We want a remote-controlled tracked water cannon robot for fire brigades that deal with fuel depots, warehouses and tunnels, where nobody should stand near the fire. The pumper stays outside and feeds it through two 80 mm hoses with snap couplings to GB 12514.3. It has to throw 80 L/s at 10 bar, aim at least 40 degrees to either side, and work from level up to 75 degrees. Water parts get a 16 bar pressure test. It drags its own charged hoses, so count on 3.5 kN of pull. Unladen, it should run at 1.3 m/s and climb a 30 degree ramp, with an hour of hard driving on board.

It must fit through a 900 mm gap, stay under 2.1 m long with the couplings on and 1.5 m high when travelling, and weigh no more than 650 kg. The operator needs to see ahead, behind and along the jet, and be able to raise the view by 200 mm. If the radio drops out or someone hits stop, it must stand still, not tip over, and keep cooling itself. If it dies, the crew must be able to tow it out. Dust and hose spray mustn't get into the electrics: IP65. Energy store and electronics have to come out at the station without taking the cannon off.

We'd build about 100 a year. It's a mid-priced machine: cost matters, but not more than coming back out. We have a normal fabrication and machining shop with a paint line, and regular suppliers for castings, forgings, mouldings, rubber, gears, motors, surface treatment and circuit boards.

---

**What the water does to the carrier**

At 10 bar, water leaves at up to √(2 × 1,000,000 / 1,000) = 45 m/s, so 80 L/s push back with 80 × 45 = 3.6 kN. I design for 520 kg, or 5.1 kN of weight. The ramp asks 5.1 × sin 30° = 2.6 kN and the hoses 3.5 kN. Recoil therefore sets the layout.

1. **Steel hull.** Aluminium would save mass, but mass holds the jet. The hull is a welded S235 tub, 430 wide, with 10 mm sides and a 5 mm belly. Tracks 150 wide stand beside it, 800 over all. Each side runs out at bow and stern into a lifting eye, since nobody can carry 590 kg by hand. Any two of the four hold even 714 kg: 3.5 kN, 42 mm out, bend the 10 × 60 mm root with 3,500 × 42 / 6,000 = 25 MPa, and the slings' slant adds 15. With the barrel ahead and the mast down, slings of 2.2 m or more clear mast and monitor.

2. **No level jet at full pressure.** The barrel's axis is 650 high, so a level jet tips with 3.6 × 0.65 = 2.3 kNm about the last road wheels. The weight, less the hoses' pull, holds about 1.5 kNm (an estimate to be tested). A longer carrier of 650 kg might not tip, but would need friction of 3.6 / 6.4 = 0.56, and I allow 0.5 on wet ground. So the controller reads pressure and slope and limits the barrel. On level ground it may lie level up to 4 bar and stays above 28° at 10 bar. There the moment is 3.18 × 0.65 − 1.69 × 0.52 = 1.2 kNm, four fifths of what holds.

3. **A throttle on board.** The pump operator could reduce pressure, but not when a link fails. A butterfly valve with a fail-safe drive closes to 50° or more on its own capacitors. About a fifth of the pressure remains, which feeds the cooling spray and tips with only some 0.5 kNm.

**Moving it and its hoses**

4. **Battery.** A diesel would run longer but needs clean air. The pack gives 48 V × 120 Ah = 5.8 kWh, or 1.28 h at 4.5 kW.

5. **Track drives.** Each 6.4 Nm motor turns a 40:1 reducer: 6.4 × 40 × 0.95 = 243 Nm. On a pitch radius of 126 mm, two give 3.86 kN. The 40 mm shaft sees 32 MPa of torsion at the 400 Nm peak, before the notch effect of its keyseats, plus 3,170 × 58 / 6,283 = 29 MPa of bending by the track's pull, and runs in two 6208 bearings. The sprocket is 450 HB wear steel.

6. **Sprung arms.** Fixed wheels stand firmer under recoil, but one brick lifts the rest. Four wheel pairs a side swing 9° up and 4° down, 32 mm in all at the rear three and 25 at the front one, and end on polyurethane buffers. The price is about 5° of hull pitch at the rated jet, to be tested.

**Aiming without fighting the recoil**

7. **One-sided pipe loop.** A fork with a swivel on each side shares the load, but doubles the pressurised elevation seals. One loop brings the barrel back to the centreline, so recoil passes through both aiming axes and does not turn them. At the return bend, 0.272 m out, it gives 3.6 × 0.272 = 0.98 kNm. That is 35 MPa nominal in 88.9 × 5.5 pipe, before the bend's ovalling. A 3 mm wall would see 58 MPa and oval more. The stand takes most of the recoil past the main below, where 3 mm gives 1.6 × 83 / 6 = 22 MPa at test pressure.

8. **One swivel for both axes.** Pressure thrust on the 90 mm seal is 6.4 kN, taken by a four-point bearing. Recoil adds up to 3.6 × 148.5 / 43 = 12.4 kN across it, so its life under both loads is to be tested. A worm with a lead angle under 5° holds the aim without a brake.

9. **Nozzle.** The 68 mm throat, less the baffle's 20 mm neck, leaves about 3,300 mm², and the ring between the 66.5 mm baffle and the 94 mm sleeve 3,470. Contracted to about 2,000 mm², at 42 m/s after the nozzle's own losses, that passes 84 L/s from 10 bar at its inlet. With 10 bar in the main, about 0.8 are lost on the way there, and a throat gap of 3,150 mm² would pass only 77 L/s. A sliding sleeve turns jet into fog.

10. **Lifting mast.** A pneumatic mast sinks when it leaks; a Tr16 × 4 screw stays put. It lifts the head 229, from a collar that stops it 25 above the mast cap; at 4 it would pinch a finger.

**What each axis needs and has**

- Tracks: 3.5 kN plus about 0.25 of rolling drag; 3.86 rated.
- Elevation: 14.5 kg at 0.25 m = 36 Nm plus seal drag; 3 × 60 × 0.42 = 75.6 Nm.
- Slew on a 20° side slope: 14.5 kg at 0.37 m ahead and some 20 kg of loop at 0.15 m aside give about 21 Nm, plus seal drag; the drive has 34.
- Lift: about 7 kg = 70 N plus friction; 148 N.
- Camera tilt: about 0.03 Nm with the cradle, plus friction; 0.13.
- Head pan 4 Nm, throttle 40 Nm, spray sleeve 300 N: drag to be tested.

**Keeping water out and leads alive**

The hull's lids close on EPDM foam, with spacers that hold its squeeze to a third. Electronics sit in a drawer that docks on two blind-mate connectors; only the battery's plug and the bow's plug are pulled by hand. Leads to the monitor hang in slack loops; the head's cable is coiled inside the mast. At a stop, the tracks' brakes close while cameras and cooling spray stay powered.

Bought: tracks, motors, reducers, brakes, bearings, worm wheels, elbows, valves, couplings, actuators, battery, radios, cameras and the tow rope, which the model below doesn't show.

**Making 100 a year**

- Hull, body and suspension plates: laser cut, some bent, then MIG welded. This needs no special dies. Threads in the hull's rim are blind, to keep it tight.
- Wheels, hubs, pins and axles: turned. Arms have their three seats bored in one set-up.
- Water main and monitor: 304 pipe with turned or laser-cut flanges, TIG welded. Swivel seats keep 0.4 of stock until the adjoining elbows are on.
- Inlet fork: sand cast, because three pipes meet in its crotch.
- Swivel housings, mast cap and camera box: aluminium, milled.

**Order of assembly**

1. Weld the hull; lower in the drive units and push in their shaft cartridges. Fit the brake release and the lid.
2. Bolt on the water main, then the upper body with its mast.
3. Screw on the suspensions, built on the bench. Fit the sprockets; lever on the tracks with the idlers right back and their outer discs off.
4. Add inlet, head and monitor, and close the belly port.
5. Slide in the drawer; lower in the battery; close its lid and the nose.

For service, battery and drawer leave over the bow with monitor and mast in place. Track drives come out through the belly port.

**Check against the brief**

- Length about 1.87 m with couplings (limit 2.1), width 800 mm (gap 900): met.
- Travelling height 1.32 m at the antenna tip, under 1.5: met. With the mast up the head reaches 1.51 m.
- Mass: 520 kg design figure. A rough sum of the pieces comes nearer 590; that is only 9% under 650, so not shown: the pieces are to be summed in full, and the robot weighed.
- 80 L/s at 10 bar: not shown, to be tested. With 10 bar in the main, 9.2 reach the nozzle, and 84 × √0.92 = 80.6 L/s, but the losses and the contraction are estimates. If the flow falls short, the baffle's two gaps must grow.
- Aim 45° each way (for 40) and up to 85° (for 75): met. Level at full pressure: missed; least 28°, and more on slopes. Will level at 4 bar do for the buyer? Full pressure would need friction of 3.6 / 5.1 = 0.71, and a stern spade finds no hold on concrete.
- 16 bar: to be tested.
- Pull 3.5 kN: unproven for the drive, which has only 0.1 kN to spare on an estimated rolling drag, up to about 1 m/s, and it needs friction of 0.69. Missed on wet ground, where 0.5 gives 2.6 kN; on dry concrete to be tested. May it weigh 714 kg (3.5 / 0.5 = 7 kN), or will 2.6 kN do for the buyer? 100 m of tow rope weigh 12.5 kg and drag with 12.5 × 9.81 × 0.5 = 61 N, which fits into the spare 0.1 kN, but at 714 kg a rolling drag of 0.25 × 714 / 520 = 0.34 kN brings the total to 3.9, over the 3.86 rated: that takes a higher reduction or stronger motors, and the motors' heat at this pull is to be tested.
- Speed 1.49 m/s unladen at 4,500 rpm, above the 1.3 asked: met.
- 30° ramp: drive (3.86 kN) and brakes (2 × 400 Nm / 0.126 m = 6.3 kN of holding force) suffice for the 2.9 kN of 590 kg plus rolling drag. It needs friction of 0.58: missed on wet ground. A track with more grip has still to be found and tried; the model below has neither that nor ballast up to 714 kg. Dry grip and tipping to be tested.
- One hour: 1.28 h from the pack's rated capacity; to be tested.
- Views ahead, behind and along the jet, with a camera for each; 229 mm of lift for 200: met.
- Safe stop and lost link: provided but for the head's cooling, which is missed; the rest to be tested. The cooling spray then gives about 2.4 × √0.2 = 1.1 L/s, but it starts below the head and can't cool it: the head needs a jet of its own, which the model lacks.
- Towing: two M20 eyes and a knob that frees both brakes. Provided; the drag, and the rope's way past the hose couplings, are to be tested, and someone must reach the stern. To spare them that, each robot comes with a 6 mm steel tow rope, which is hooked on before each run and trails with the hoses, so that a winch can skid it out with its brakes shut. On dry concrete that may take 0.8 × 5.8 + 3.5 = 8.1 kN, and the rope breaks at about 19. It ends in two legs, one for each eye, which then bear about 4.1 kN each; force, added drag and the eyes' hold in the 5 mm stern to be tested. The manual has the winch take in the slack when the robot backs, or a track may wind up the rope. Without this rope the robot isn't released.
- IP65: to be tested.
- Two 80 mm snap couplings to GB 12514.3, and removal of battery and drawer over the bow at the station: met.
- Cost: not costed; suppliers' prices and shop hours have to be added up before release.

Another weak spot: the 25 mm between head and mast cap clear a finger, but a hand can still be pinched as the head comes down. Limiting the motor current holds that under 150 N. The hazard stays open until a bellows round the lift tube, not in the model yet, keeps hands out.

design.py (build123d, millimetres) builds the pieces and their assembly, and ends with product, the parts list, where each made piece names the folder of its shop programs. Its other words: bodies: what moves as one, the first standing still; joins: how the copies of a body hold; joints: a tree, each at 0 in the pose drawn; stops: copies that meet at the end of a range; loops: pins that close a linkage; couples: gears, screws, belts and cables; rolls: how it runs on the floor; springs: their two ends; cables: drawn only; order: each copy with the way it comes from, and how far; show: about six seconds of the product at work; along: threaded on before the wire is fixed; yearly: how many are made in a year; spec: the ratings, loads, sizes and flows of such a product; drives: what moves each axis; tools: tool points with their payload. Part 1 of 6:

FILE: design.py
"""Tracked firefighting robot with an 80 L/s water monitor. The bow is -x, the left side -y; w is a distance outboard."""

import math
from collections import defaultdict
from contextlib import contextmanager

from build123d import *


# ---- Hull
HULL_W, SIDE_T, BELLY_T = 215, 10, 5
INNER_W = HULL_W - SIDE_T
BOW_X, STERN_X, BELLY_Z, RIM_Z = -590, 600, 120, 316
FLOOR_Z = BELLY_Z + BELLY_T
CHINE_R, CROWN_R = 70, 86  # lower and upper round of the stern
BELLY_END, RIM_END = 470, 500
RIM_T, HATCHWAYS, HATCHWAY_W = 20, ((-556, -232), (-180, 474)), 180  # the openings over the battery and over the rest
LID_T, LID_JOINT, GASKET_T, GASKET_GAP, SPACER_D = 5, -206, 3, 2, 14
LID_Z = RIM_Z + GASKET_GAP + LID_T
PARTITION_T, PARTITION_XS = 3, (-215, 14)  # battery, electronics and motor bays
DOOR_FRAME_T, DOORWAY_W, DOOR_SCREW_W, DOOR_SCREW_ZS = 8, 164, 171, (165, 280)
RAIL_T, RAIL_HOLE_W = 12, 162
SILL_Z = FLOOR_Z + RAIL_T
BATTERY_RAIL_XS, RESISTOR_RAIL_X, RUNNER_W, RUNNER_WIDTH = (-490, -280), 46, 104, 60
HOOD, HOOD_W, HOOD_T = [(-229, LID_Z), (-229, 408), (-490, 408), (-547, 362), (-547, LID_Z)], 178, 3  # over the battery, under the nose
PORT_X, PORT_W, PORT_LAND, PORT_SPACER_D = (93, 329), 171, 24, 15  # the opening in the belly through which the track drives are changed
TOW_EYE_W, TOW_EYE_Z, DRAWBAR_PULL = 95, 210, 3500
LIFT_EYE_XS, LIFT_EYE_Z, LIFT_EYE_R, LIFT_EYE_D = (-630, 632), 270, 30, 22  # cut in one with the hull's sides
LAMP_W, BOW_SENSOR_W, BOW_SENSOR_Z, RELIEF_Z = 130, 40, 255, 218

# ---- Track, 150 x 72 with steel cores
TRACK_W, TRACK_WIDTH, TRACK_PITCH = 325, 150, 72
BAND_T, LUG_H, CORD_DEPTH = 15, 10, 7
CORE_D, SLOT_WIDTH, HORN_H, HORN_W = 28, 24, 24, 33
SPROCKET, SPROCKET_TEETH, SPROCKET_D, SPROCKET_WINDOWS = (476, 205), 11, 260, 5
PITCH_R = SPROCKET_TEETH * TRACK_PITCH / (2 * math.pi)

# ---- Suspension; places are (x, z)
WHEEL_D, IDLER_D, ROLLER_D = 126, 150, 90
WHEEL_Z = BAND_T + LUG_H + WHEEL_D / 2
PIVOT_Z, PIVOT_STEP = 220, 238
TRAILING_PIVOTS = [(-314 + k * PIVOT_STEP, PIVOT_Z) for k in range(3)]
LEADING_PIVOT = (-408, 186)
TRAILING_WHEEL, TRAILING_CRANK = (135, WHEEL_Z - PIVOT_Z), (-20, 78)  # from the pivot
LEADING_WHEEL, LEADING_CRANK = (-107, WHEEL_Z - LEADING_PIVOT[1]), (-10, 64)
LEADING_SPRING_ANGLE = 202
IDLER, ROLLERS = (-601, 285), [(-102, 383), (174, 383)]
ARM_T, FRAME_T = 15, 10
FRAME_W = HULL_W + FRAME_T
FRAME_SCREWS = [(x + dx, z) for x, _ in TRAILING_PIVOTS for dx, z in ((140, 172), (175, 262))] + [(-545, 168), (-510, 254), (-374, 264)]
BUMP, REBOUND, STOP_D, BUFFER_D, BUFFER_LENGTH = 9, 4, 18, 30, 22  # degrees from the ride height
SPRING_W, SPRING_PIN_D, HOOK_PIN_D, HOOK_GROOVE, HOOK_H = 290, 18, 24, 15, 25
# Outside, wire, coils, stretch, and span between the pins. 510 N and 1,310 N carry the hull level; on the rebound stops
# 210 N and 550 N still hold the hooks in their grooves; on the bump stops the hooks bear 700 and 800 MPa
SPRINGS = {"Leading spring": (40, 7, 10, 7.5, 115), "Trailing spring": (52, 10, 10, 9.5, 145)}
PIVOT_D, BUSH_D, PIVOT_SEAT_D, PIVOT_CAP_D, DUST_SEAL = 30, 36, 50, 88, (42, 3.5)
PIVOT_IN, PIVOT_OUT, PIVOT_FACE, BUSH_FLANGE = -34, 30, 43, 3  # hub faces, from the middle of the track
HUB_D, HUB_HALF, HUB_SEAL_T = 58, 32, 5  # the bearings end at HUB_HALF, and a lip seal lies outside each
HUB_FACE, WHEEL_BOSS, ROLLER_BOSS = HUB_HALF + HUB_SEAL_T, 28, 16  # the lips run on these bosses
DISC_IN, DISC_NUT, DISC_WEB, DISC_OUT = 38, 44, 60, 72  # wheel faces, from the middle of the track
CAP_SCREWS, PIVOT_CAP_PCD, WHEEL_CAP_PCD, ROLLER_CAP_PCD = 3, 68, 56, 41
PIVOT_CAP_T, WHEEL_CAP_T, NUT_ROOM = 5, 8, 5.5
BRACKET_T, BRACKET_WIDTH, BRACKET_Z, BRACKET_LIP = 8, 60, 335, (368, 272)
BRACKET_ROOT, GUSSET_X, GUSSET_LENGTH = 96, 36, 36
BLOCK_SCREWS, BLOCK_FOOT = (46, 28), 8
WEB_X, WEB_Z, WEB_WIDTH, WEB_T = (-545, -330), 332, 18, 10
# The idler slides 30 back, which slackens the track by 41 to get it on, and 15 forward, which takes up 22
IDLER_BACK, IDLER_FORWARD = 30, 15
SLIDER_BOLT_XS, SLIDER_END, SLIDER_Z, SLIDER_H = (-516, -488), -457, 290, 36
CHEEK_X, POST_SECTION, LUG_T, CLAMP_T, JACK_LENGTH = (-534, SLIDER_END + IDLER_BACK), (50, 35), 12, 6, 65

# ---- Track drive
SHAFT_D, KEY_WIDTH, KEY_H, KEY_DEPTH, KEY_LENGTH = 40, 12, 8, 5, 50
SHAFT_IN, SHAFT_OUT, HUB_END = 100, 354, 356
DRIVE_KEY_WS, DRIVE_BEARING_WS = (150, 326), (212, 258)
SEAL_RING_D, SEAL_RING_LENGTH, REDUCER_GASKET = 50, 22, 0.5
CARTRIDGE_D, CARTRIDGE_FLANGE, CARTRIDGE_END, CARTRIDGE_PCD = 100, 12, 292, 128
SPROCKET_BORE, SPROCKET_PCD, HUB_FLANGE = 62, 88, 14
REDUCER_RATIO, REDUCER_R, REDUCER_IN, REDUCER_NOSE = 40, 74, 45, 110
MOTOR_W, MOTOR_LENGTH, MOTOR_SQUARE, MOTOR_PCD, MOTOR_FLANGE = 125, 180, 130, 145, 12
BRAKE_LENGTH, BRAKE_PCD, ENCODER_LENGTH, ENCODER_PCD = 42, 96, 24, 48
BRAKE_D, LEVER_Z, LEVER_LEAN, LEVER_REACH, LEVER_SWING = 112, 30, 45, 104, 12  # each brake's release lever leans inboard
RELEASE_STROKE, RELEASE_HEAD, RELEASE_NECK, RELEASE_STEM = 22, 6, 20, 8

# ---- Upper body
SKIN_T, DECK_Z, SHOULDER_Z = 3, 464, 402
SKIN_W = HULL_W - SKIN_T
NOSE = [(-585, LID_Z), (-585, 345), (-468, 434), (-355, DECK_Z)]
NOSE_JOINT, JOINT_GAP = -200, 0.5
NOSE_PLATE_X, NOSE_PLATE_W, NOSE_PLATE_T = (-352, -222), 206, 8
DECK_END, SHOULDER_END, TAIL_X, TAIL_W = 390, 505, 545, 92
BODY_LUG_XS, BODY_SCREW_Z = (40, 260, 420), 340
HATCH_X, HATCH_Z, HATCH_T = (186, 388), (378, 456), 2
DECK_RIB_XS, DECK_RIB_T, DECK_RIB_H = (118, 292), 10, 28
DOUBLER_W, DOUBLER_T, DOUBLER_HOLE, MAST_WASHER_T = 70, 10, 52, 1.6  # under the mast, from rib to rib
ANTENNA_X, ANTENNA_W = 464, 186
BEACON_W, PANEL_Z = 150, 358

# ---- Water: 3 inch pipe with short-radius butt-weld elbows
PIPE_D, PIPE_WALL, ELBOW_R, RETURN_R = 88.9, 3, 76, 82.5
PIPE_BORE = PIPE_D - 2 * PIPE_WALL
LOOP_WALL = 5.5  # schedule 40S, for the monitor's loop carries the whole recoil
LOOP_BORE = PIPE_D - 2 * LOOP_WALL
WATER_BAR, JET_REACTION, FLAP_LIFT = 10, 3600, 55  # 80 L/s leave at 45 m/s
# For each slope that the controller's accelerometer reads: bar behind the throttle, and the least elevation allowed with it.
# The recoil then takes four fifths at most of what the weight holds about the last road wheel, with charged hoses hanging on,
# and asks a friction of 0.5 at most. The throttle holds that pressure whatever the pump sends, and goes down before the barrel does.
LEAST_ELEVATION = {0: {4: 0, 6: 10, 8: 22, 10: 28}, 10: {4: 0, 6: 20, 8: 29, 10: 37}, 20: {2: 0, 4: 36, 6: 46, 8: 51, 10: 53}}
# A butterfly valve throttles and shuts the main. At a stop, without power or with the link lost, its drive closes it to 50 degrees
# at least, and never opens it. That leaves the nozzle a fifth of the pump's pressure: the curtain is still fed, and at 10 bar a
# level jet tips with 510 Nm against 1,500
THROTTLE_X, THROTTLE_LENGTH, THROTTLE_D, THROTTLE_SAFE, THROTTLE_SHUT, STEM_D, STEM_SQUARE = 410, 114, 104, 50, 90, 14, 11
THROTTLE_PAD, THROTTLE_PAD_T, THROTTLE_PAD_D, THROTTLE_PCD, THROTTLE_PILOT = 90, 10, 90, 70, 55  # flange F07 to ISO 5211
THROTTLE_DRIVE_X, THROTTLE_DRIVE_WIDTH, THROTTLE_DRIVE_H = (-175, 35), 94, 70  # from the stem
GAUGE_X, GAUGE_TOP = 320, 66  # behind the left hatch
MAIN_Z, SLEW_X = 384, -104
FLANGE_D, FLANGE_PCD = 220, 196
RISER_Z, RISER_T, BASE_T = 450, 18, 12
STAND_T, STAND_GAP, FOOT_T, FOOT_STEP = 8, 42, 15, 85
INLET_PLATE, INLET_SCREWS, INLET_T, MAIN_FLANGE_T = (160, 130), (128, 98), 10, 20
CONE_LENGTH, NECK_LENGTH, FORK_DROOP, FORK_ANGLE, INLET_DROOP = 90, 18, 5, 45, 19
Y_STEM, Y_BRANCH, Y_D, Y_BORE, INLET_BEND_R = 40, 156, 101.6, 90, 102  # 3 1/2 inch pipe
CHECK_LENGTH, CHECK_SEAT, CHECK_RING, ADAPTER_LENGTH, COUPLING_LENGTH = 100, 56, 16, 85, 110
CHECK_D, DRAIN_Z, BEAD_D, BEAD_WIDTH, BLEED_AT, BLEED_TOP, CONE_PLUG = 109, 42, 112, 18, 122, 56, (50, 60)  # the cone's plug: angle and z
G35_D, G35_PITCH = 100.33, 2.309  # ISO 228 G3 1/2
BARB_D, BARB_NECK, BARB_Z, BARB_END, HOSE_BORE = 82, 77, 18, 40, 76  # snap coupling 80 to GB 12514.3, for hose 80 to GB 6246
SEAL_D, SEAL_ROOT, SEAL_WIDTH, WATER_BORE = 90, 84.4, 4.8, 78  # O-ring 84 x 3.5

# ---- Swivel, for slew and elevation alike; z runs with the water from the housing's foot
SWIVEL_D, SWIVEL_H, SWIVEL_ROOM, SWIVEL_PCD, SWIVEL_COVER_T, SWIVEL_LENGTH = 150, 58, 126, 138, 10, 83
SWIVEL_BEARING_ZS, SPIGOT_IN, INLET_FLANGE_LENGTH = (4, 47), 18, 30
PILOT_D, PILOT_H, PILOT_PLAY, WEEP_DEPTH, WEEP_ANGLE, GREASE_ANGLE = 108, 3.5, 0.12, 4, 258, 126
STOP_ANGLES, STOP_LUG_WIDTH, STOP_LUG_T, STOP_LUG_GAP = (82, 214), 32, 8, 1  # 96 degrees from stop to stop
MODULE, WHEEL_TEETH, WHEEL_FACE, WORM_D, WORM_Z, BACKLASH = 2, 60, 16, 24, 30, 0.2
WORM_X = (MODULE * WHEEL_TEETH + WORM_D) / 2
WORM_LEAD = math.pi * MODULE
WORM_HALF, WORM_SEAT, WORM_BOX, WORM_TAIL, WORM_NOSE, WORM_SEAL = 22, 43, 56, 86, 72, (12, 22, 4)
WORM_SEAL_GAP = 0.3  # keeps the seal's case off the bearing's inner ring
GEARMOTOR_SQUARE, GEARMOTOR_HOLES, GEARMOTOR_FLANGE, GEARMOTOR_LENGTH = 56, 45, 8, 176
KNOB_START, KNOB_SCREW, KNOB_D, KNOB_LENGTH, KNOB_HEX, FLUTE_D, FLUTE_PCD, FLUTE_START = 61, 74, 48, 44, 12, 12, 54, 8
ELEVATION_Z, ELEVATION, LOOP_ANGLE, WORM_SLOPE = 650, 63, 30, 65
SLEW_RANGE, MOST_ELEVATION = 45, 85
SLEW_Z = ELEVATION_Z - ELBOW_R - SWIVEL_LENGTH
LOOP_X = SLEW_X + ELBOW_R * (1 + math.sin(math.radians(LOOP_ANGLE)) - math.cos(math.radians(LOOP_ANGLE)))
SPOOL_Y = ELBOW_R * (math.sin(math.radians(LOOP_ANGLE)) + math.cos(math.radians(LOOP_ANGLE)))
RETURN_Y = ELBOW_R + SWIVEL_LENGTH + INLET_FLANGE_LENGTH
ELEVATION_X = LOOP_X - 2 * RETURN_R
SPRAYER_Y, BOSS_TOP, VALVE_LENGTH, SPRAYER_LENGTH = 140, 62, 60, 140
SPRAYER_CAP_H, BELL_DEPTH, BELL_ANGLE, JETS, JET_D, JET_Z = 20, 10, 40, 8, 3.5, 4
G34_D, G34_PITCH = 26.44, 1.814  # ISO 228 G3/4

# ---- Nozzle; z runs along the barrel from the elevation axis, +x is its upper side
COLLAR_Z, SPIDER_Z, SPIDER_T, BAND_Z, BAND_WIDTH = 156, 186, 15, 200, 40
NOZZLE_D, NOZZLE_END, NOZZLE_GAP = 94, 400, 0.5
THROAT_D, BAFFLE_D, BAFFLE_Z = 68, 66.5, 374
BAFFLE_NECK, BAFFLE_EDGE, BAFFLE_H = 35, 37, 43  # over the baffle's foot
SLEEVE_D, SLEEVE_Z, SLEEVE_END, SLEEVE_STROKE = 114, 273, 445, 30
WIPER_Z, WIPER_ROOT, FINE_SEAL_WIDTH = 378, 89.6, 3.4  # O-ring 89 x 2.5, greased and squeezed by 0.3
SADDLE_D, SADDLE_H, SADDLE_FACET, SADDLE_SCREW_ANGLES = 134, 22, 22, (-54, -32, 32, 54)
COUPLER_ANGLE, COUPLER_Z, COUPLER_LENGTH = 205, 402, 28
NIPPLE_ANGLE, NIPPLE_Z = 280, 296
BAND_D, BAND_GAP, BAND_EAR, BAND_SCREW_W = 110, 1, 12, 63
ACTUATOR_X, ACTUATOR_FLAT, ACTUATOR_TOP, ACTUATOR_Z, ACTUATOR_SCREW_ZS = 66, 56, 76.5, (296, 414), (366, 402)
BOX_X, BOX_Z, BOX_W, BOX_WALL, BOX_CHAMFER, BOX_LID_T = (-158, -59), (165, 285), 36, 11, 42, 3
CAMERA_SIZE, CAMERA_HOLES, CAMERA_SIDE_HOLES, LENS_LENGTH = 30, 18, 8, 14
BOX_GLASS_D, BOX_GLASS_T, LENS_RING_D, LENS_RING_H, LENS_RING_SPIGOT = 28, 4, 36, 8, 3

# ---- Mast and head; x runs from the axis of the lift tube
MAST_X, MAST_TOP, MAST_FOOT_T, MAST_PLATE_T, MAST_CAP_H = 205, 1085, 10, 10, 42
COLUMN_T, COLUMN_W, COLUMN_FRONT, COLUMN_BACK, COLUMN_FACET = 4, 47, 5, 88, 22
COVER_T, COVER_GAP, COVER_FRONT, COVER_BROW, COVER_KNEE = 2, 0.5, -78, -102, (917, 981)
COVER_SCREW_X, COVER_SCREW_ZS = 48, [615 + 145 * k for k in range(4)]
VENT_X, VENT_ZS = 20, [951 + 38 * k for k in range(3)]
HEEL_T, HEEL_WIDTH, HEEL_H = 15, 44, 36
BUTTON_X, BUTTON_Z = -60, 1035  # the stop button, on the right
LIFT_STROKE, LIFT_LEAD, SCREW_X, GUIDE_X, GUIDE_D, LIFT_MOTOR_LENGTH = 229, 4, -45, 62, 12, 120
SHELF_Z, SHELF_T, CARRIAGE_Z, CARRIAGE_T, NUT_PCD = 672, 22, 727, 30, 35
SCREW_END_PLAY = 1.5  # the bearing at its foot locates the lead screw, and its upper shoulder floats under the bush
STOP_COLLAR_H, STOP_COLLAR_TURN = 12, 15  # turned to the right, so that a straight driver reaches its set screw past the lead screw
TUBE_D, TUBE_BORE, TUBE_THREAD, TUBE_THREAD_LENGTH = 40, 28, 36, 16
CARRIAGE_W, SWITCH_X, BUSH_SEAT, BUSH_COLLAR, LOCK_SCREW, CARRIAGE_LOCK_Z, PAN_LOCK_Z = 33, 20, 48, 54, 12, 22, 12
PAN_BASE_Z, PAN_BASE_T, PAN_OUTPUT_PCD, PAN_CASE_PCD = 1152, 20, 54, 90  # 25 above the mast cap, to clear a finger
PAN_SHAFT_D, PAN_SEAL_D, PAN_SEAL_T, PAN_RING, BUNG_LENGTH = 65, 75, 6, (40, 2), 16
HEAD_Z, HEAD_BASE_T, HEAD_H, HEAD_AF, HEAD_FACET, HEAD_ROOM, HEAD_ROOF = 1176, 8, 100, 200, 16, 184, 10
LENS_Z, BEZEL_D, BEZEL_H, BEZEL_PCD, GLASS_D, GLASS_T = 50, 82, 16, 68, 54, 5  # the lens stands over the head's floor
CAMERA_X, WINDOW_D = 62, 46
# The front camera nods about the front of its lens, 5 behind the glass: the bezel leaves it 56 degrees up and down,
# for a field of 60 that is tilted by 25. A pin on the servo's horn runs in a slot of the cradle
TILT_X, TILT_RANGE, SERVO_X, HORN_R, HORN_SWING, TILT_PIN_D, TILT_PIN_LENGTH = 97, 25, 46, 24, 30, 3, 8

# ---- Electrics
BATTERY_X, BATTERY_W, BATTERY_H = (-538, -238), 174, 256
LEDGE_X, LEDGE_H, LEDGE_MIDDLE, FUSE_Y, PLUG_Y, PLUG_NOSE = -300, 210, -269, -134, (46, 116), 20  # the step that carries fuse, isolator and plug
ISOLATOR, ISOLATOR_SIZE, ISOLATOR_HOLES, ISOLATOR_BASE, ISOLATOR_NECK, ISOLATOR_H, HAND_HOLE = (LEDGE_MIDDLE, -66), 56, 44, 30, 84, 110, 76
DOCK_W, DOCK_WIDTH, DOCK_X, DOCK_Z, DOCK_HOLES, DOCK_NOSE, DOCK_WALL = 104, 64, (-20, 8, 50), (163, 229), 80, 34, 7  # x: the plug's front and back, the socket's back
TRAY_X, TRAY_T, TRAY_W, POST_X, POST_H, SHELF_PLATE_T = -100, 10, 162, 72, 90, 5
TONGUE_W, TONGUE_WIDTH, TRAY_EDGE_SCREWS, HANDLE_Z, HANDLE_HOLES = 45, 30, (-120, 0, 120), 266, 96
TRAY_Z = SILL_Z + TRAY_T
BOARD_SHELF_Z = TRAY_Z + POST_H + SHELF_PLATE_T
BOARD_SIZE, BOARD_HOLES, BOARD_T, BOARD_GAP = (110, 84), (100, 74), 1.6, 8
SMALL_GROMMET, LARGE_GROMMET = 36, 50

# ---- Fits and threads
PRESS, BEARING_PRESS, KEY_PRESS, SLIP, RUN, LEAD_IN = 0.1, 0.01, 0.02, 0.04, 0.08, 0.5
WELD_STOCK = 0.4  # left on each seat that is finished after welding
EASE, EASE_ANGLE = 2.5, 30  # the lead-in of a bore that an O-ring enters
EASE_OUT = EASE * math.tan(math.radians(EASE_ANGLE))
PITCH = {3: 0.5, 4: 0.7, 5: 0.8, 6: 1, 8: 1.25, 10: 1.5, 12: 1.75, 16: 2, 20: 2.5}
CLEAR = {3: 3.4, 4: 4.5, 5: 5.5, 6: 6.6, 8: 9, 10: 11, 12: 13.5, 16: 18}
HEAD = {3: 5.5, 4: 7, 5: 8.5, 6: 10, 8: 13, 10: 16, 12: 18}
FLATS = {6: 10, 8: 13, 10: 16, 12: 18, 16: 24, 20: 30}
LOCK_NUTS = {6: (5.2, 7), 10: (8.4, 11.4), 12: (10.8, 14.4), 16: (14.8, 19.6)}  # height of the hexagon, and in all
CLINCH_HOLE, WASHER_T = 6.4, 0.5
BEARINGS = {"6001": (12, 28, 8), "6002": (15, 32, 9), "6204": (20, 47, 14), "6208": (40, 80, 18), "6818": (90, 115, 13), "K09013": (90, 116, 13)}

UP, DOWN, AFT, FORE, RIGHT, LEFT = (0, 0, 1), (0, 0, -1), (1, 0, 0), (-1, 0, 0), (0, 1, 0), (0, -1, 0)
SIDES = (-1, 1)
STANDING = (Align.CENTER, Align.CENTER, Align.MIN)
CUT = Mode.SUBTRACT


# ======== Sketches, patterns and holes


def polar(length, angle):
    return length * math.cos(math.radians(angle)), length * math.sin(math.radians(angle))


def plus(a, b):
    return tuple(u + v for u, v in zip(a, b))


def ring(pcd, count, start=0, span=360):
    return [polar(pcd / 2, start + k * span / count) for k in range(count)]


def corners(width, height, centre=(0, 0)):
    return [plus(centre, (i * width / 2, j * height / 2)) for i in SIDES for j in SIDES]


def level(points, z):
    return [(x, y, z) for x, y in points]


def facing(point, way):
    """The place at point whose z axis looks along way."""
    return Plane(point, z_dir=way).location


def outline(*points, on=Plane.XY):
    """A polygon through (x, y), or (x, y, radius) for a round corner."""
    with BuildSketch(on) as sketch:
        with BuildLine():
            Polyline(*[p[:2] for p in points], close=True)
        make_face()
        for x, y, radius in (p for p in points if len(p) > 2):
            fillet(sketch.vertices().sort_by_distance((x, y, 0))[0], radius)
    return sketch.sketch


def plate(x0, x1, y0, y1, radius=None, on=Plane.XY):
    return outline(*[(x, y, radius) if radius else (x, y) for x, y in ((x0, y0), (x1, y0), (x1, y1), (x0, y1))], on=on)


def turned(*points):
    """The half section of a turned piece through (diameter, z), or (diameter, z, chamfer)."""
    spots, path = [Vector(p[0] / 2, p[1]) for p in points], []
    for k, point in enumerate(points):
        ways = [(spots[j % len(spots)] - spots[k]).normalized() for j in (k - 1, k + 1)]
        path += [spots[k] + way * point[2] for way in ways] if len(point) > 2 else [spots[k]]
    return outline(*[(p.X, p.Y) for p in path], on=Plane.XZ)


def strip(points, thickness, radius, on):
    """The section of a bent sheet: one face runs through points, the metal lies to its left. A third number is a bend's own inside radius."""
    spots = [Vector(*p[:2]) for p in points]
    ways = [(b - a).normalized() for a, b in zip(spots, spots[1:])]
    near, far = [], []
    for point, spot, a, b in zip(points, spots, ways[:1] + ways, ways + ways[-1:]):
        other = spot + Vector(-a.Y - b.Y, a.X + b.X) * (thickness / (1 + a.dot(b)))
        inside, turn = point[2] if len(point) > 2 else radius, a.cross(b).Z
        radii = [(), ()] if abs(turn) < 1e-9 else [(inside + thickness,), (inside,)][:: 1 if turn > 0 else -1]
        near.append((spot.X, spot.Y, *radii[0]))
        far.append((other.X, other.Y, *radii[1]))
    return outline(*near, *far[::-1], on=on)


def wrap(circles, extra=0):
    """The edges of a band drawn anticlockwise round circles (x, y, radius), extra outside them."""
    ways = []
    for (x0, y0, r0), (x1, y1, r1) in zip(circles, circles[1:] + circles[:1]):
        ways.append(math.degrees(math.atan2(y1 - y0, x1 - x0) - math.acos((r0 - r1) / math.hypot(x1 - x0, y1 - y0))))
    rim = lambda circle, angle: plus(circle[:2], polar(circle[2] + extra, angle))
    edges = []
    for k, circle in enumerate(circles):
        arrive, leave = ways[k - 1], ways[k]
        edges.append(Edge.make_three_point_arc(rim(circle, arrive), rim(circle, arrive + (leave - arrive) % 360 / 2), rim(circle, leave)))
        edges.append(Edge.make_line(rim(circle, leave), rim(circles[(k + 1) % len(circles)], leave)))
    return edges


def block(x0, x1, y0, y1, z0, z1, mode=Mode.ADD):
    with Locations(((x0 + x1) / 2, (y0 + y1) / 2, (z0 + z1) / 2)):
        Box(abs(x1 - x0), abs(y1 - y0), abs(z1 - z0), mode=mode)


def boss(points, way, d, length, mode=Mode.ADD):
    with Locations(*[facing(p, way) for p in points]):
        Cylinder(d / 2, length, align=STANDING, mode=mode)


def drill(points, way, d, depth):
    boss(points, way, d, depth, CUT)


def seat(points, way, d, depth):
    """Bores with a lead-in."""
    drill(points, way, d, depth)
    with Locations(*[facing(p, way) for p in points]):
        Cone(d / 2 + LEAD_IN, d / 2 - LEAD_IN, 2 * LEAD_IN, align=STANDING, mode=CUT)


def ease(points, way, d):
    with Locations(*[facing(p, way) for p in points]):
        Cone(d / 2 + EASE_OUT, d / 2, EASE, align=STANDING, mode=CUT)


def tap(points, way, d, depth):
    """Blind threads; the core hole goes two and a half pitches deeper and ends in the drill's point."""
    core, deep = round(d - PITCH[d] + 0.01, 1), depth + 2.5 * PITCH[d]
    drill(points, way, d, depth)
    drill(points, way, core, deep)
    with Locations(*[facing(Vector(p) + Vector(way) * deep, way) for p in points]):
        Cone(core / 2, 0, 0.3 * core, align=STANDING, mode=CUT)


def counterbore(points, way, d, depth, sunk):
    drill(points, way, CLEAR[d], depth)
    drill(points, way, HEAD[d] + 1, sunk)


def countersink(points, way, d, depth):
    drill(points, way, CLEAR[d], depth)
    with Locations(*[facing(p, way) for p in points]):
        Cone(1.12 * d, 0, 1.12 * d, align=STANDING, mode=CUT)


def hexagon(flats, z0, z1, mode=Mode.ADD):
    extrude(outline(*ring(flats / math.cos(math.pi / 6), 6), on=Plane.XY.offset(z0)), z1 - z0, dir=UP, mode=mode)


# ======== Standard parts


def make_cap_screw(d, length):
    with BuildPart() as part:
        revolve(turned((0, -length), (d, -length, min(0.12 * d, 0.6)), (d, 0), (HEAD[d], 0), (HEAD[d], d, 0.09 * d), (0, d)), Axis.Z)
        hexagon(0.8 * d, 0.45 * d, d, CUT)
    return part.part


def make_button_screw(d, length):
    head = {4: 7.6, 5: 9.5, 6: 10.5}[d]
    with BuildPart() as part:
        revolve(turned((0, -length), (d, -length, 0.5), (d, 0), (head, 0), (head, 0.08 * d), (0.88 * head, 0.25 * d), (0.75 * d, 0.55 * d), (0, 0.55 * d)), Axis.Z)
        hexagon(0.6 * d, 0.2 * d, d, CUT)
    return part.part


def make_sunk_screw(d, length):
    with BuildPart() as part:
        revolve(turned((0, -length), (d, -length, 0.1 * d), (d, -0.62 * d), (2.24 * d, 0), (0, 0)), Axis.Z)
        hexagon(0.6 * d, -0.44 * d, 0, CUT)
    return part.part


def make_set_screw(d, length):
    with BuildPart() as part:
        revolve(turned((0, -length), (d, -length, 0.6), (d, 0), (0, 0)), Axis.Z)
        hexagon(0.5 * d, -0.6 * d, 0, CUT)
    return part.part


def make_hex_bolt(d, length):
    with BuildPart() as part:
        revolve(turned((0, -length), (d, -length, 0.6), (d, 0), (0, 0)), Axis.Z)
        hexagon(FLATS[d], 0, 0.625 * d)
    return part.part


def make_nut(d, height, flats=None):
    with BuildPart() as part:
        hexagon(flats or FLATS[d], 0, height)
        drill([(0, 0, 0)], UP, d, height)
    return part.part


def make_lock_nut(d):
    """With a nylon insert."""
    with BuildPart() as part:
        hexagon(FLATS[d], 0, LOCK_NUTS[d][0])
        boss([(0, 0, 0)], UP, 0.94 * FLATS[d], LOCK_NUTS[d][1])
        drill([(0, 0, 0)], UP, d, LOCK_NUTS[d][1])
    return part.part


def make_clinch_nut():
    with BuildPart() as part:
        revolve(turned((5, -0.9), (CLINCH_HOLE, -0.9), (CLINCH_HOLE, 0), (8.7, 0), (8.7, 2), (5, 2)), Axis.Z)
    return part.part


def make_ring(bore, outside, height, *edge):
    with BuildPart() as part:
        revolve(turned((bore, 0, *edge), (outside, 0, *edge), (outside, height, *edge), (bore, height, *edge)), Axis.Z)
    return part.part


def seat_for(size):
    """The bore that takes a bearing's outer ring, N7."""
    return BEARINGS[size][1] - BEARING_PRESS


def make_bearing(size, outer):
    bore, outside, width = BEARINGS[size]
    race = bore + 0.32 * (outside - bore)
    return make_ring(race, outside, width, 0.3) if outer else make_ring(bore, race, width, 0.3)


def make_o_ring(bore, cord):
    with BuildPart() as part:
        Torus((bore + cord) / 2, cord / 2)
    return part.part


def make_lip_seal(shaft, bore, width):
    """DIN 3760 AS, rubber outside; its open side is at z = 0. The lip is drawn plain"""
    lip, case = shaft - 0.4, bore + 0.2
    with BuildPart() as part:
        revolve(turned((lip, 2), (bore - 4, 2), (bore - 4, 0), (case, 0, 0.5), (case, width, 0.5), (lip, width)), Axis.Z)
    return part.part


def make_dowel(d, length):
    with BuildPart() as part:
        revolve(turned((0, 0), (d, 0, 0.3), (d, length, 0.3), (0, length)), Axis.Z)
    return part.part


def make_key(width, height, length):
    """DIN 6885 A; it lies along z on x = 0."""
    with BuildPart() as part:
        with BuildSketch(Plane.YZ):
            SlotOverall(length, width, rotation=90)
        extrude(amount=height)
    return part.part


def make_gland(d, bore):
    with BuildPart() as part:
        revolve(turned((bore, -9), (d, -9, 0.5), (d, 0), (d + 3, 0), (d + 3, 24, 3), (bore, 24)), Axis.Z)
        hexagon(d + 4, 0, 5)
        drill([(0, 0, 0)], UP, bore, 5)
    return part.part


def make_grease_nipple():
    """DIN 71412 A M6."""
    with BuildPart() as part:
        revolve(turned((0, -5.5), (6, -5.5, 0.5), (6, 0), (6, 3), (4.5, 4.5), (4.5, 6), (6.5, 7.5), (6.5, 8.5), (4, 10.5), (0, 10.5)), Axis.Z)
        hexagon(7, 0, 3)
    return part.part


def make_grommet(hole, wall):
    bore, lip = hole - 6, hole + 4
    with BuildPart() as part:
        revolve(turned((bore, -2), (lip, -2), (lip, 0), (hole, 0), (hole, wall), (lip, wall), (lip, wall + 2), (bore, wall + 2)), Axis.Z)
    return part.part


# ======== Hull: a welded, sealed tub

STAND_SCREWS = [(SLEW_X + k * FOOT_STEP, side * 193) for k in (-1, 0, 1) for side in SIDES]
BATTERY_LID_SCREWS = [(x, side * w) for w, xs in ((193, (-570, -450, -335, -220)), (65, (-570, -220))) for x in xs for side in SIDES]
LID_SCREWS = [(x, side * w) for w, xs in ((193, (105, 230, 355, 487)), (82, (-193, 487))) for x in xs for side in SIDES]
RIM_SCREWS = BATTERY_LID_SCREWS + LID_SCREWS + STAND_SCREWS
GLANDS = {  # x, y, cable; over the two docks
    "service": (24, -140, 10), "data": (64, -68, 6), "head video": (64, -104, 6),
    "monitor": (24, 104, 10), "nozzle video": (24, 140, 6), "charge": (64, 68, 8), "lift": (64, 104, 8), "video": (64, 140, 6),
}
FRONT_BOX, REAR_BOX, JUNCTION_HOLES = (-174, 0, 90), (200, -135, 0), 116  # x, y, angle
BATTERY_WAY, BOW_WAY = (0, 215), (-140, 262)  # y and z of the grommet and the socket in the drawer's front
DOCK_EARS = [side * DOCK_HOLES / 2 for side in SIDES]
DOCK_PLUG_SCREWS, DOCK_SOCKET_SCREWS = [(sum(DOCK_X[:2]) / 2, y) for y in DOCK_EARS], [(y, sum(DOCK_Z) / 2) for y in DOCK_EARS]
DOOR_SCREWS = [(side * DOOR_SCREW_W, z) for z in DOOR_SCREW_ZS for side in SIDES]
HANDLE_SCREWS = [(side * HANDLE_HOLES / 2, HANDLE_Z) for side in SIDES]
PORT_ENDS, PORT_SIDE = (PORT_X[0] - PORT_LAND / 2, PORT_X[1] + PORT_LAND / 2), PORT_W + PORT_LAND / 2
PORT_SCREWS = [(PORT_ENDS[0] + k * (PORT_ENDS[1] - PORT_ENDS[0]) / 3, side * PORT_SIDE) for k in range(4) for side in SIDES] + [(x, k * PORT_SIDE / 2) for x in PORT_ENDS for k in (-1, 0, 1)]


def port_outline(extra, z=0):
    return plate(PORT_X[0] - extra, PORT_X[1] + extra, -PORT_W - extra, PORT_W + extra, 4, on=Plane.XY.offset(z))


def dock_outline(inset, on):
    """Across the robot, about the middle of a dock."""
    return plate(inset - DOCK_WIDTH / 2, DOCK_WIDTH / 2 - inset, DOCK_Z[0] + inset, DOCK_Z[1] - inset, 4, on=on)


def make_hull_side():
    with BuildPart() as part:
        extrude(outline((BOW_X, BELLY_Z, CHINE_R), (STERN_X, BELLY_Z, CHINE_R), (STERN_X, RIM_Z, CROWN_R), (BOW_X, RIM_Z)), SIDE_T / 2, both=True)
        extrude(plate(LIFT_EYE_XS[0] - LIFT_EYE_R, LIFT_EYE_XS[1] + LIFT_EYE_R, LIFT_EYE_Z - LIFT_EYE_R, LIFT_EYE_Z + LIFT_EYE_R, LIFT_EYE_R - 2), SIDE_T / 2, both=True)
        drill([(x, LIFT_EYE_Z, SIDE_T / 2) for x in LIFT_EYE_XS], DOWN, LIFT_EYE_D, SIDE_T)
        drill(level([SPROCKET], SIDE_T / 2), DOWN, CARTRIDGE_D, SIDE_T)
        for side in SIDES:
            ease(level([SPROCKET], side * SIDE_T / 2), (0, 0, -side), CARTRIDGE_D)
        drill(level([plus(SPROCKET, p) for p in ring(CARTRIDGE_PCD, 6)], SIDE_T / 2), DOWN, CLEAR[10], SIDE_T)
        drill(level(FRAME_SCREWS, SIDE_T / 2), DOWN, 10, SIDE_T)
    return part.part


def make_screw_cup():
    """Closes a thread in the hull's side from within."""
    with BuildPart() as part:
        revolve(turned((12, 0), (22, 0), (22, 8), (0, 8), (0, 5), (12, 5)), Axis.Z)
    return part.part


def make_eye_boss():
    with BuildPart() as part:
        revolve(turned((0, -44), (40, -44, 2), (40, 0, 0.5), (0, 0)), Axis.Z)
        tap([(0, 0, 0)], DOWN, 20, 29)
    return part.part


def make_belly():
    with BuildPart() as part:
        extrude(strip([(BOW_X, RIM_Z), (BOW_X, BELLY_Z), (BELLY_END, BELLY_Z)], BELLY_T, CHINE_R - BELLY_T, Plane.XZ), INNER_W, both=True)
        drill([(BOW_X, side * w, BOW_SENSOR_Z) for w in (LAMP_W, BOW_SENSOR_W) for side in SIDES], AFT, 20.5, BELLY_T)  # lamps and sensors
        drill([(BOW_X, 0, RELIEF_Z)], AFT, 30.5, BELLY_T)  # it lets the hull breathe, and a failing battery blow off ahead, away from the crew
        extrude(port_outline(PORT_LAND + 1, BELLY_Z), BELLY_T, dir=UP, mode=CUT)
    return part.part


def make_port_frame():
    with BuildPart() as part:
        extrude(port_outline(PORT_LAND + 9), RAIL_T, dir=UP)
        extrude(port_outline(0), RAIL_T, dir=UP, mode=CUT)
        tap(level(PORT_SCREWS, 0), UP, 5, 7)
    return part.part


def make_port_gasket():
    with BuildPart() as part:
        extrude(port_outline(PORT_LAND), GASKET_T, dir=UP)
        extrude(port_outline(0), GASKET_T, dir=UP, mode=CUT)
        drill(level(PORT_SCREWS, 0), UP, PORT_SPACER_D - 0.5, GASKET_T)
    return part.part


def make_port_cover():
    with BuildPart() as part:
        extrude(port_outline(PORT_LAND), BELLY_T, dir=UP)
        countersink(level(PORT_SCREWS, 0), UP, 5, BELLY_T)
    return part.part


def make_stern_panel():
    path = [(BELLY_END, BELLY_Z), (STERN_X, BELLY_Z), (STERN_X, RIM_Z, CROWN_R - BELLY_T), (RIM_END, RIM_Z)]
    with BuildPart() as part:
        extrude(strip(path, BELLY_T, CHINE_R - BELLY_T, Plane.XZ), INNER_W, both=True)
        drill([(STERN_X, side * TOW_EYE_W, TOW_EYE_Z) for side in SIDES], FORE, 21, BELLY_T)
        drill([(STERN_X, 0, TOW_EYE_Z)], FORE, 20.5, BELLY_T)  # the brakes' release knob
    return part.part


def make_rim():
    with BuildPart() as part:
        extrude(plate(BOW_X + BELLY_T, RIM_END, -INNER_W, INNER_W), RIM_T, dir=DOWN)
        for front, rear in HATCHWAYS:
            extrude(plate(front, rear, -HATCHWAY_W, HATCHWAY_W, 10), RIM_T, dir=DOWN, mode=CUT)
        tap(level(RIM_SCREWS, 0), DOWN, 8, 12.5)  # blind, to keep the hull tight
    return part.part


def make_door_frame():
    with BuildPart() as part:
        extrude(plate(-INNER_W, INNER_W, FLOOR_Z, RIM_Z - RIM_T), DOOR_FRAME_T, dir=UP)
        block(-DOORWAY_W, DOORWAY_W, SILL_Z, RIM_Z, 0, DOOR_FRAME_T, CUT)
        drill(level(DOOR_SCREWS, 0), UP, 6, DOOR_FRAME_T)
    return part.part


def make_front_partition():
    """The front of the drawer that holds the electrics."""
    with BuildPart() as part:
        extrude(plate(2 - HATCHWAY_W, HATCHWAY_W - 2, SILL_Z + 0.2, RIM_Z - RIM_T - 6, 4), PARTITION_T, dir=UP)
        drill(level([BATTERY_WAY], 0), UP, LARGE_GROMMET, PARTITION_T)
        drill(level([BOW_WAY], 0), UP, 20.5, PARTITION_T)
        drill(level(DOOR_SCREWS, 0), UP, CLEAR[6], PARTITION_T)
        drill([(y, SILL_Z + TRAY_T / 2, 0) for y in TRAY_EDGE_SCREWS], UP, CLEAR[4], PARTITION_T)
        drill(level(HANDLE_SCREWS, 0), UP, CLINCH_HOLE, PARTITION_T)
    return part.part


def make_rear_partition():
    with BuildPart() as part:
        extrude(plate(-INNER_W, INNER_W, FLOOR_Z, RIM_Z - RIM_T), PARTITION_T, dir=UP)
        for side in SIDES:
            extrude(dock_outline(DOCK_WALL - 2, Plane((side * DOCK_W, 0, 0))), PARTITION_T, dir=UP, mode=CUT)
            drill([(side * DOCK_W + y, z, 0) for y, z in DOCK_SOCKET_SCREWS], UP, CLEAR[5], PARTITION_T)
        for y in (-TONGUE_W, TONGUE_W):  # slots for the drawer's tongues
            block(y - TONGUE_WIDTH / 2 - 1, y + TONGUE_WIDTH / 2 + 1, SILL_Z - 2, TRAY_Z + 0.6, 0, PARTITION_T, CUT)
    return part.part


def make_floor_rail():
    with BuildPart() as part:
        extrude(plate(-12, 12, -RAIL_HOLE_W - 20, RAIL_HOLE_W + 20, 3), RAIL_T, dir=UP)
        drill([(0, y, 0) for y in (-RAIL_HOLE_W, RAIL_HOLE_W)], UP, 6, RAIL_T)
    return part.part


def make_runner():
    """The drawer slides on two of these. They lie under the motor drivers, and take their heat through a film of paste to the belly."""
    with BuildPart() as part:
        extrude(plate(PARTITION_XS[0] + PARTITION_T + DOOR_FRAME_T, PARTITION_XS[1], -RUNNER_WIDTH / 2, RUNNER_WIDTH / 2), RAIL_T, dir=UP)
    return part.part


def make_lid_gasket():
    """Closed-cell EPDM; a spacer at each screw holds its squeeze to a third."""
    with BuildPart() as part:
        extrude(plate(BOW_X, RIM_END + 4, -HULL_W, HULL_W, 4), GASKET_T, dir=UP)
        for front, rear in HATCHWAYS:
            extrude(plate(front, rear, -HATCHWAY_W, HATCHWAY_W, 10), GASKET_T, dir=UP, mode=CUT)
        drill(level(RIM_SCREWS, 0), UP, SPACER_D - 0.5, GASKET_T)
    return part.part


def make_battery_lid():
    with BuildPart() as part:
        extrude(plate(BOW_X, LID_JOINT - JOINT_GAP, 2 - SKIN_W, SKIN_W - 2, 4), LID_T, dir=DOWN)
        drill(level(BATTERY_LID_SCREWS, 0), DOWN, CLEAR[8], LID_T)
        extrude(plate(HOOD[-1][0] + HOOD_T, HOOD[0][0] - HOOD_T, -HOOD_W, HOOD_W, 4), LID_T, dir=DOWN, mode=CUT)
    return part.part


def make_battery_hood():
    with BuildPart() as part:
        extrude(strip(HOOD, HOOD_T, HOOD_T, Plane.XZ), HOOD_W, both=True)
        drill(level([ISOLATOR], HOOD[1][1]), DOWN, LARGE_GROMMET, HOOD_T)
    return part.part


def make_hood_side():
    with BuildPart() as part:
        extrude(outline(HOOD[0], *[(*p, 2 * HOOD_T) for p in HOOD[1:-1]], HOOD[-1]), HOOD_T / 2, both=True)
    return part.part


def make_lid():
    with BuildPart() as part:
        extrude(plate(LID_JOINT, SHOULDER_END + 5, -HULL_W, HULL_W, 4), LID_T, dir=DOWN)
        drill(level(LID_SCREWS + STAND_SCREWS, 0), DOWN, CLEAR[8], LID_T)
        drill([(x, y, 0) for x, y, _ in GLANDS.values()], DOWN, 20, LID_T)  # M20 x 1.5 glands
        drill(level(unit_holes("Junction box", *FRONT_BOX) + unit_holes("Junction box", *REAR_BOX), 0), DOWN, 5, LID_T)
    return part.part


def make_body_lug():
    with BuildPart() as part:
        extrude(outline((-16, 0), (16, 0), (16, 32, 6), (-16, 32, 6)), 4, both=True)
        drill([(0, BODY_SCREW_Z - LID_Z, 4)], DOWN, 6, 8)
    return part.part


def make_towing_eye():
    """DIN 580 M20."""
    with BuildPart() as part:
        revolve(turned((0, -30), (20, -30, 1.5), (20, 0), (40, 0), (40, 8), (26, 14), (0, 14)), Axis.Z)
        with Locations(Pos(0, 0, 35) * Rot(90, 0, 0)):
            Torus(28, 8)
    return part.part


# ======== Upper body: the yellow cover over the water main

HATCH_SCREWS = corners(HATCH_X[1] - HATCH_X[0] - 16, HATCH_Z[1] - HATCH_Z[0] - 24, (sum(HATCH_X) / 2, sum(HATCH_Z) / 2))
MAST_SCREWS = [(x, side * 30) for x in (-8, 40) for side in SIDES] + [(-62, side * 34) for side in SIDES]
MAST_CABLE_HOLE = (16, 0)
DECK_GROMMETS, MONITOR_HOLE = [(-162, -142), (-116, -142)], FLANGE_D + 6
NOSE_PLATE_SCREWS = corners(NOSE_PLATE_X[1] - NOSE_PLATE_X[0] - 40, 2 * NOSE_PLATE_W - 50, (sum(NOSE_PLATE_X) / 2, 0))
TAIL_PATH = [(DECK_END, -SKIN_W), (TAIL_X, -TAIL_W), (TAIL_X, TAIL_W), (DECK_END, SKIN_W)]
TAIL_SLOPE = (SKIN_W - TAIL_W) / (TAIL_X - DECK_END)
TAIL_OUT = Vector(TAIL_SLOPE, 1, 0).normalized()
CHARGE_SOCKET = Vector(490, SKIN_W - TAIL_SLOPE * (490 - DECK_END), 432)
MAIN_SWITCH_W = 148
NOSE_SLOPE = math.degrees(math.atan2(NOSE[3][1] - NOSE[2][1], NOSE[3][0] - NOSE[2][0]))
NOSE_LUGS = [((NOSE_JOINT - 90, DECK_Z), 0), (plus(NOSE[2], polar(40, NOSE_SLOPE)), NOSE_SLOPE)]  # a place on the nose and its slope
NOSE_SCREWS = [plus(place, polar(SKIN_T + BODY_SCREW_Z - LID_Z, slope - 90)) for place, slope in NOSE_LUGS]
BODY_SCREWS = [(x, BODY_SCREW_Z) for x in BODY_LUG_XS]


def make_body_side():
    bow = [NOSE[0]] + [(*p, 2 * SKIN_T) for p in NOSE[1:]]
    with BuildPart() as part:
        extrude(outline(*bow, (DECK_END, DECK_Z), (DECK_END, SHOULDER_Z), (SHOULDER_END, SHOULDER_Z, 2 * SKIN_T), (SHOULDER_END, LID_Z)), SKIN_T / 2, both=True)
        extrude(plate(HATCH_X[0] + 18, HATCH_X[1] - 18, HATCH_Z[0] + 8, HATCH_Z[1] - 8, 6), SKIN_T, both=True, mode=CUT)
        drill(level(HATCH_SCREWS, SKIN_T / 2), DOWN, CLINCH_HOLE, SKIN_T)
        drill(level(BODY_SCREWS + NOSE_SCREWS, SKIN_T / 2), DOWN, 7, SKIN_T)
    return part.part

def make_hatch():
    with BuildPart() as part:
        extrude(plate(*HATCH_X, *HATCH_Z, 4), HATCH_T / 2, both=True)
        drill(level(HATCH_SCREWS, HATCH_T / 2), DOWN, CLEAR[5], HATCH_T)
    return part.part


def make_nose_cover():
    with BuildPart() as part:
        extrude(strip([(NOSE_JOINT - JOINT_GAP, DECK_Z), *NOSE[::-1]], SKIN_T, SKIN_T, Plane.XZ), SKIN_W - JOINT_GAP, both=True)
        drill([(SLEW_X, 0, DECK_Z)], DOWN, MONITOR_HOLE, SKIN_T)
        drill(level(NOSE_PLATE_SCREWS, DECK_Z), DOWN, CLINCH_HOLE, SKIN_T)
        drill(level([ISOLATOR], DECK_Z), DOWN, HAND_HOLE, SKIN_T)
    return part.part


def make_nose_plate():
    """The raised plate ahead of the monitor."""
    with BuildPart() as part:
        extrude(plate(*NOSE_PLATE_X, -NOSE_PLATE_W, NOSE_PLATE_W, 6), NOSE_PLATE_T, dir=UP)
        countersink(level(NOSE_PLATE_SCREWS, NOSE_PLATE_T), DOWN, 5, NOSE_PLATE_T)
        drill(level([ISOLATOR], 0), UP, HAND_HOLE, NOSE_PLATE_T)  # a gloved hand reaches the isolator here
    return part.part


def make_deck():
    with BuildPart() as part:
        extrude(outline((NOSE_JOINT, -SKIN_W), *TAIL_PATH, (NOSE_JOINT, SKIN_W), on=Plane.XY.offset(DECK_Z)), SKIN_T, dir=DOWN)
        drill([(SLEW_X, 0, DECK_Z)], DOWN, MONITOR_HOLE, SKIN_T)
        drill([(MAST_X + x, y, DECK_Z) for x, y in MAST_SCREWS], DOWN, CLEAR[8], SKIN_T)
        drill([(MAST_X + MAST_CABLE_HOLE[0], 0, DECK_Z)], DOWN, SMALL_GROMMET, SKIN_T)
        drill(level(DECK_GROMMETS, DECK_Z), DOWN, SMALL_GROMMET, SKIN_T)
    return part.part


def make_deck_rib():
    with BuildPart() as part:
        extrude(plate(-SKIN_W, SKIN_W, -DECK_RIB_H, 0), DECK_RIB_T / 2, both=True)
    return part.part


def make_deck_doubler():
    """Takes the mast's screws, and leads its moment into both ribs."""
    with BuildPart() as part:
        extrude(plate(DECK_RIB_XS[0] + DECK_RIB_T / 2, DECK_RIB_XS[1] - DECK_RIB_T / 2, -DOUBLER_W, DOUBLER_W), DOUBLER_T, dir=DOWN)
        drill([(MAST_X + x, y, 0) for x, y in MAST_SCREWS], DOWN, CLEAR[8], DOUBLER_T)
        drill([(MAST_X + MAST_CABLE_HOLE[0], 0, 0)], DOWN, DOUBLER_HOLE, DOUBLER_T)
    return part.part


def make_tail_wall():
    with BuildPart() as part:
        extrude(strip(TAIL_PATH, SKIN_T, SKIN_T, Plane.XY.offset(LID_Z)), DECK_Z - SKIN_T - LID_Z, dir=UP)
        for side in SIDES:  # open to the shoulders
            start, way = Vector(DECK_END, side * SKIN_W, 0), Vector(1, -side * TAIL_SLOPE, 0).normalized()
            wall = Plane(start, x_dir=way, z_dir=way.cross(Vector(UP)))
            extrude(plate(-1, (SHOULDER_END - SKIN_T - DECK_END) / way.X, LID_Z - 1, SHOULDER_Z - SKIN_T, on=wall), 2 * SKIN_T, both=True, mode=CUT)
        drill([(TAIL_X, 0, MAIN_Z)], FORE, SEAL_D + 4, SKIN_T)
        drill([(TAIL_X, y, z) for y, z in corners(*INLET_SCREWS, (0, MAIN_Z))], FORE, 12, SKIN_T)
        drill([CHARGE_SOCKET], -TAIL_OUT, 30.5, SKIN_T)
    return part.part


def shoulder(side, holes):
    """The step beside the tail, which carries an antenna."""
    inner = SKIN_W - TAIL_SLOPE * (SHOULDER_END - 2 * SKIN_T - DECK_END)
    with BuildPart() as part:
        profile = strip([(SHOULDER_END, LID_Z), (SHOULDER_END, SHOULDER_Z), (DECK_END, SHOULDER_Z)], SKIN_T, SKIN_T, Plane.XZ.offset(-side * SKIN_W))
        extrude(profile, SKIN_W - inner, dir=(0, -side, 0))
        corner = [(DECK_END + 6, side * SKIN_W), (DECK_END + 6, side * (SKIN_W - 6 * TAIL_SLOPE)), (SHOULDER_END - 2 * SKIN_T, side * inner), (DECK_END, side * inner), (DECK_END, side * SKIN_W)]
        extrude(outline(*corner, on=Plane.XY.offset(SHOULDER_Z)), SKIN_T, dir=DOWN, mode=CUT)
        drill([(ANTENNA_X, side * ANTENNA_W, SHOULDER_Z)], DOWN, 16.5, SKIN_T)  # type N bulkhead
        for w, d in holes:
            drill([(SHOULDER_END, side * w, PANEL_Z)], FORE, d, SKIN_T)
    return part.part


def make_left_shoulder():
    return shoulder(-1, [(BEACON_W, 20.5)])


def make_right_shoulder():
    return shoulder(1, [(MAIN_SWITCH_W, 20.5)])


# ======== Running gear. Round pieces have z outboard, from the middle of the track

TRAILING_ANCHORS = [plus(plus(p, TRAILING_CRANK), (SPRINGS["Trailing spring"][-1], 0)) for p in TRAILING_PIVOTS]
LEADING_ANCHOR = plus(plus(LEADING_PIVOT, LEADING_CRANK), polar(SPRINGS["Leading spring"][-1], LEADING_SPRING_ANGLE))
TRACK_WHEELS = [
    (*SPROCKET, PITCH_R - CORD_DEPTH),
    *[(*p, ROLLER_D / 2) for p in ROLLERS[::-1]],
    (*IDLER, IDLER_D / 2),
    (*plus(LEADING_PIVOT, LEADING_WHEEL), WHEEL_D / 2),
    (*plus(TRAILING_PIVOTS[-1], TRAILING_WHEEL), WHEEL_D / 2),
]
SPROCKET_PHASE = 0  # a core lies level with the axle, at the stern


def stop_place(pivot, wheel, turn, reach):
    """Where a buffer touches the arm's edge once the arm has turned so far anticlockwise."""
    along = math.degrees(math.atan2(wheel[1], wheel[0])) + turn
    half = 24 - 2 * reach / math.hypot(*wheel)
    return plus(plus(pivot, polar(reach, along)), polar(half + BUFFER_D / 2, along + math.copysign(90, turn)))


STOPS = [stop_place(LEADING_PIVOT, LEADING_WHEEL, -BUMP, 68)] + [stop_place(p, TRAILING_WHEEL, BUMP, 88) for p in TRAILING_PIVOTS]
REBOUND_STOPS = [stop_place(p, TRAILING_WHEEL, -REBOUND, 70) for p in TRAILING_PIVOTS]
BUFFER_IN, REBOUND_OUT = -12, 11  # from the middle of the track


def track_cores():
    """The place of each core on the cord line: x along the track, y toward the wheels."""
    edges = wrap(TRACK_WHEELS, CORD_DEPTH)
    total, first = sum(e.length for e in edges), edges[0] @ 0
    count = round(total / TRACK_PITCH)
    start = PITCH_R * (math.radians(SPROCKET_PHASE) - math.atan2(first.Y - SPROCKET[1], first.X - SPROCKET[0]))
    for k in range(count):
        run = (start + k * total / count) % total
        for edge in edges:
            if run <= edge.length:
                yield Plane(edge @ (run / edge.length), x_dir=edge % (run / edge.length), z_dir=UP).location
                break
            run -= edge.length


def make_track():
    tread, face = CORD_DEPTH - BAND_T - LUG_H, CORD_DEPTH
    with BuildPart() as core:
        Cylinder(CORE_D / 2, SLOT_WIDTH + 2)
        for side in SIDES:
            root = Plane.XY.offset(side * SLOT_WIDTH / 2)
            extrude(outline((-11, tread), (11, tread), (17, -3), (-17, -3), on=root), (TRACK_WIDTH - SLOT_WIDTH) / 2, dir=(0, 0, side))
            foot = plate(-14, 14, side * (SLOT_WIDTH / 2 + 1), side * HORN_W, on=Plane.XZ.offset(-3))
            tip = plate(-7, 7, side * (SLOT_WIDTH / 2 + 5), side * (HORN_W - 6), on=Plane.XZ.offset(-face - HORN_H))
            loft([foot, tip])
    band = Face(Wire(wrap(TRACK_WHEELS, BAND_T)), [Wire(wrap(TRACK_WHEELS))])
    places = list(track_cores())
    with BuildPart() as part:
        for side in SIDES:
            extrude(Pos(0, 0, side * SLOT_WIDTH / 2) * band, (TRACK_WIDTH - SLOT_WIDTH) / 2, dir=(0, 0, side))
        with Locations(*places):
            add(core.part)
    return part.part


def make_suspension_plate():
    low, top = 146, WEB_Z + 2 * WEB_T
    ears = [point for x, _ in ROLLERS[::-1] for point in ((x + 64, RIM_Z), (x + 48, BRACKET_Z + 12, 4), (x - 48, BRACKET_Z + 12, 4), (x - 64, RIM_Z))]
    bow = [(-300, RIM_Z), (-325, top, 4), (WEB_X[0], top, 4), (-580, 280, 10), (-580, 185, 10), (-540, low, 10)]
    lobes = [point for x, z in REBOUND_STOPS for point in ((x - 36, low), (x - 14, z - 18, 8), (x + 14, z - 18, 8), (x + 36, low))]
    with BuildPart() as part:
        extrude(outline((372, low, 10), (372, RIM_Z, 10), *ears, *bow, *lobes), FRAME_T / 2, both=True)
        drill(level(TRAILING_PIVOTS + [LEADING_PIVOT], FRAME_T / 2), DOWN, PIVOT_D, FRAME_T)
        drill(level(TRAILING_ANCHORS + [LEADING_ANCHOR] + STOPS, FRAME_T / 2), DOWN, SPRING_PIN_D, FRAME_T)
        drill(level(FRAME_SCREWS, FRAME_T / 2), DOWN, CLEAR[10], FRAME_T)
        drill(level(REBOUND_STOPS, FRAME_T / 2), DOWN, 10, FRAME_T)
    return part.part


def make_pivot_pin():
    foot, neck, end = FRAME_W - TRACK_W, PIVOT_IN - BUSH_FLANGE, PIVOT_OUT + BUSH_FLANGE + 0.3
    spigot, journal = PIVOT_D - 0.3, PIVOT_D - RUN
    with BuildPart() as part:
        revolve(turned((0, foot - 9), (spigot, foot - 9, 1), (spigot, foot), (PIVOT_SEAT_D, foot, 1), (PIVOT_SEAT_D, neck, 1), (journal, neck), (journal, end, 1), (0, end)), Axis.Z)
        tap([(0, 0, end)], DOWN, 8, 18)
    return part.part


def hook_seat(z, way):
    """The corners of a pin's free end: a groove for the spring's hook at z, then a head that keeps it on."""
    return [(HOOK_PIN_D, z - way * 5.5), (HOOK_GROOVE, z - way * 5.5), (HOOK_GROOVE, z + way * 5.5), (HOOK_PIN_D, z + way * 5.5), (HOOK_PIN_D, z + way * 11, 1), (0, z + way * 11)]


def make_anchor_pin():
    foot, spigot = FRAME_W - SPRING_W, SPRING_PIN_D - 0.3
    with BuildPart() as part:
        revolve(turned((0, foot - 9), (spigot, foot - 9, 1), (spigot, foot), (28, foot, 1), (28, -32), (HOOK_PIN_D, -28), *hook_seat(0, 1)), Axis.Z)
    return part.part
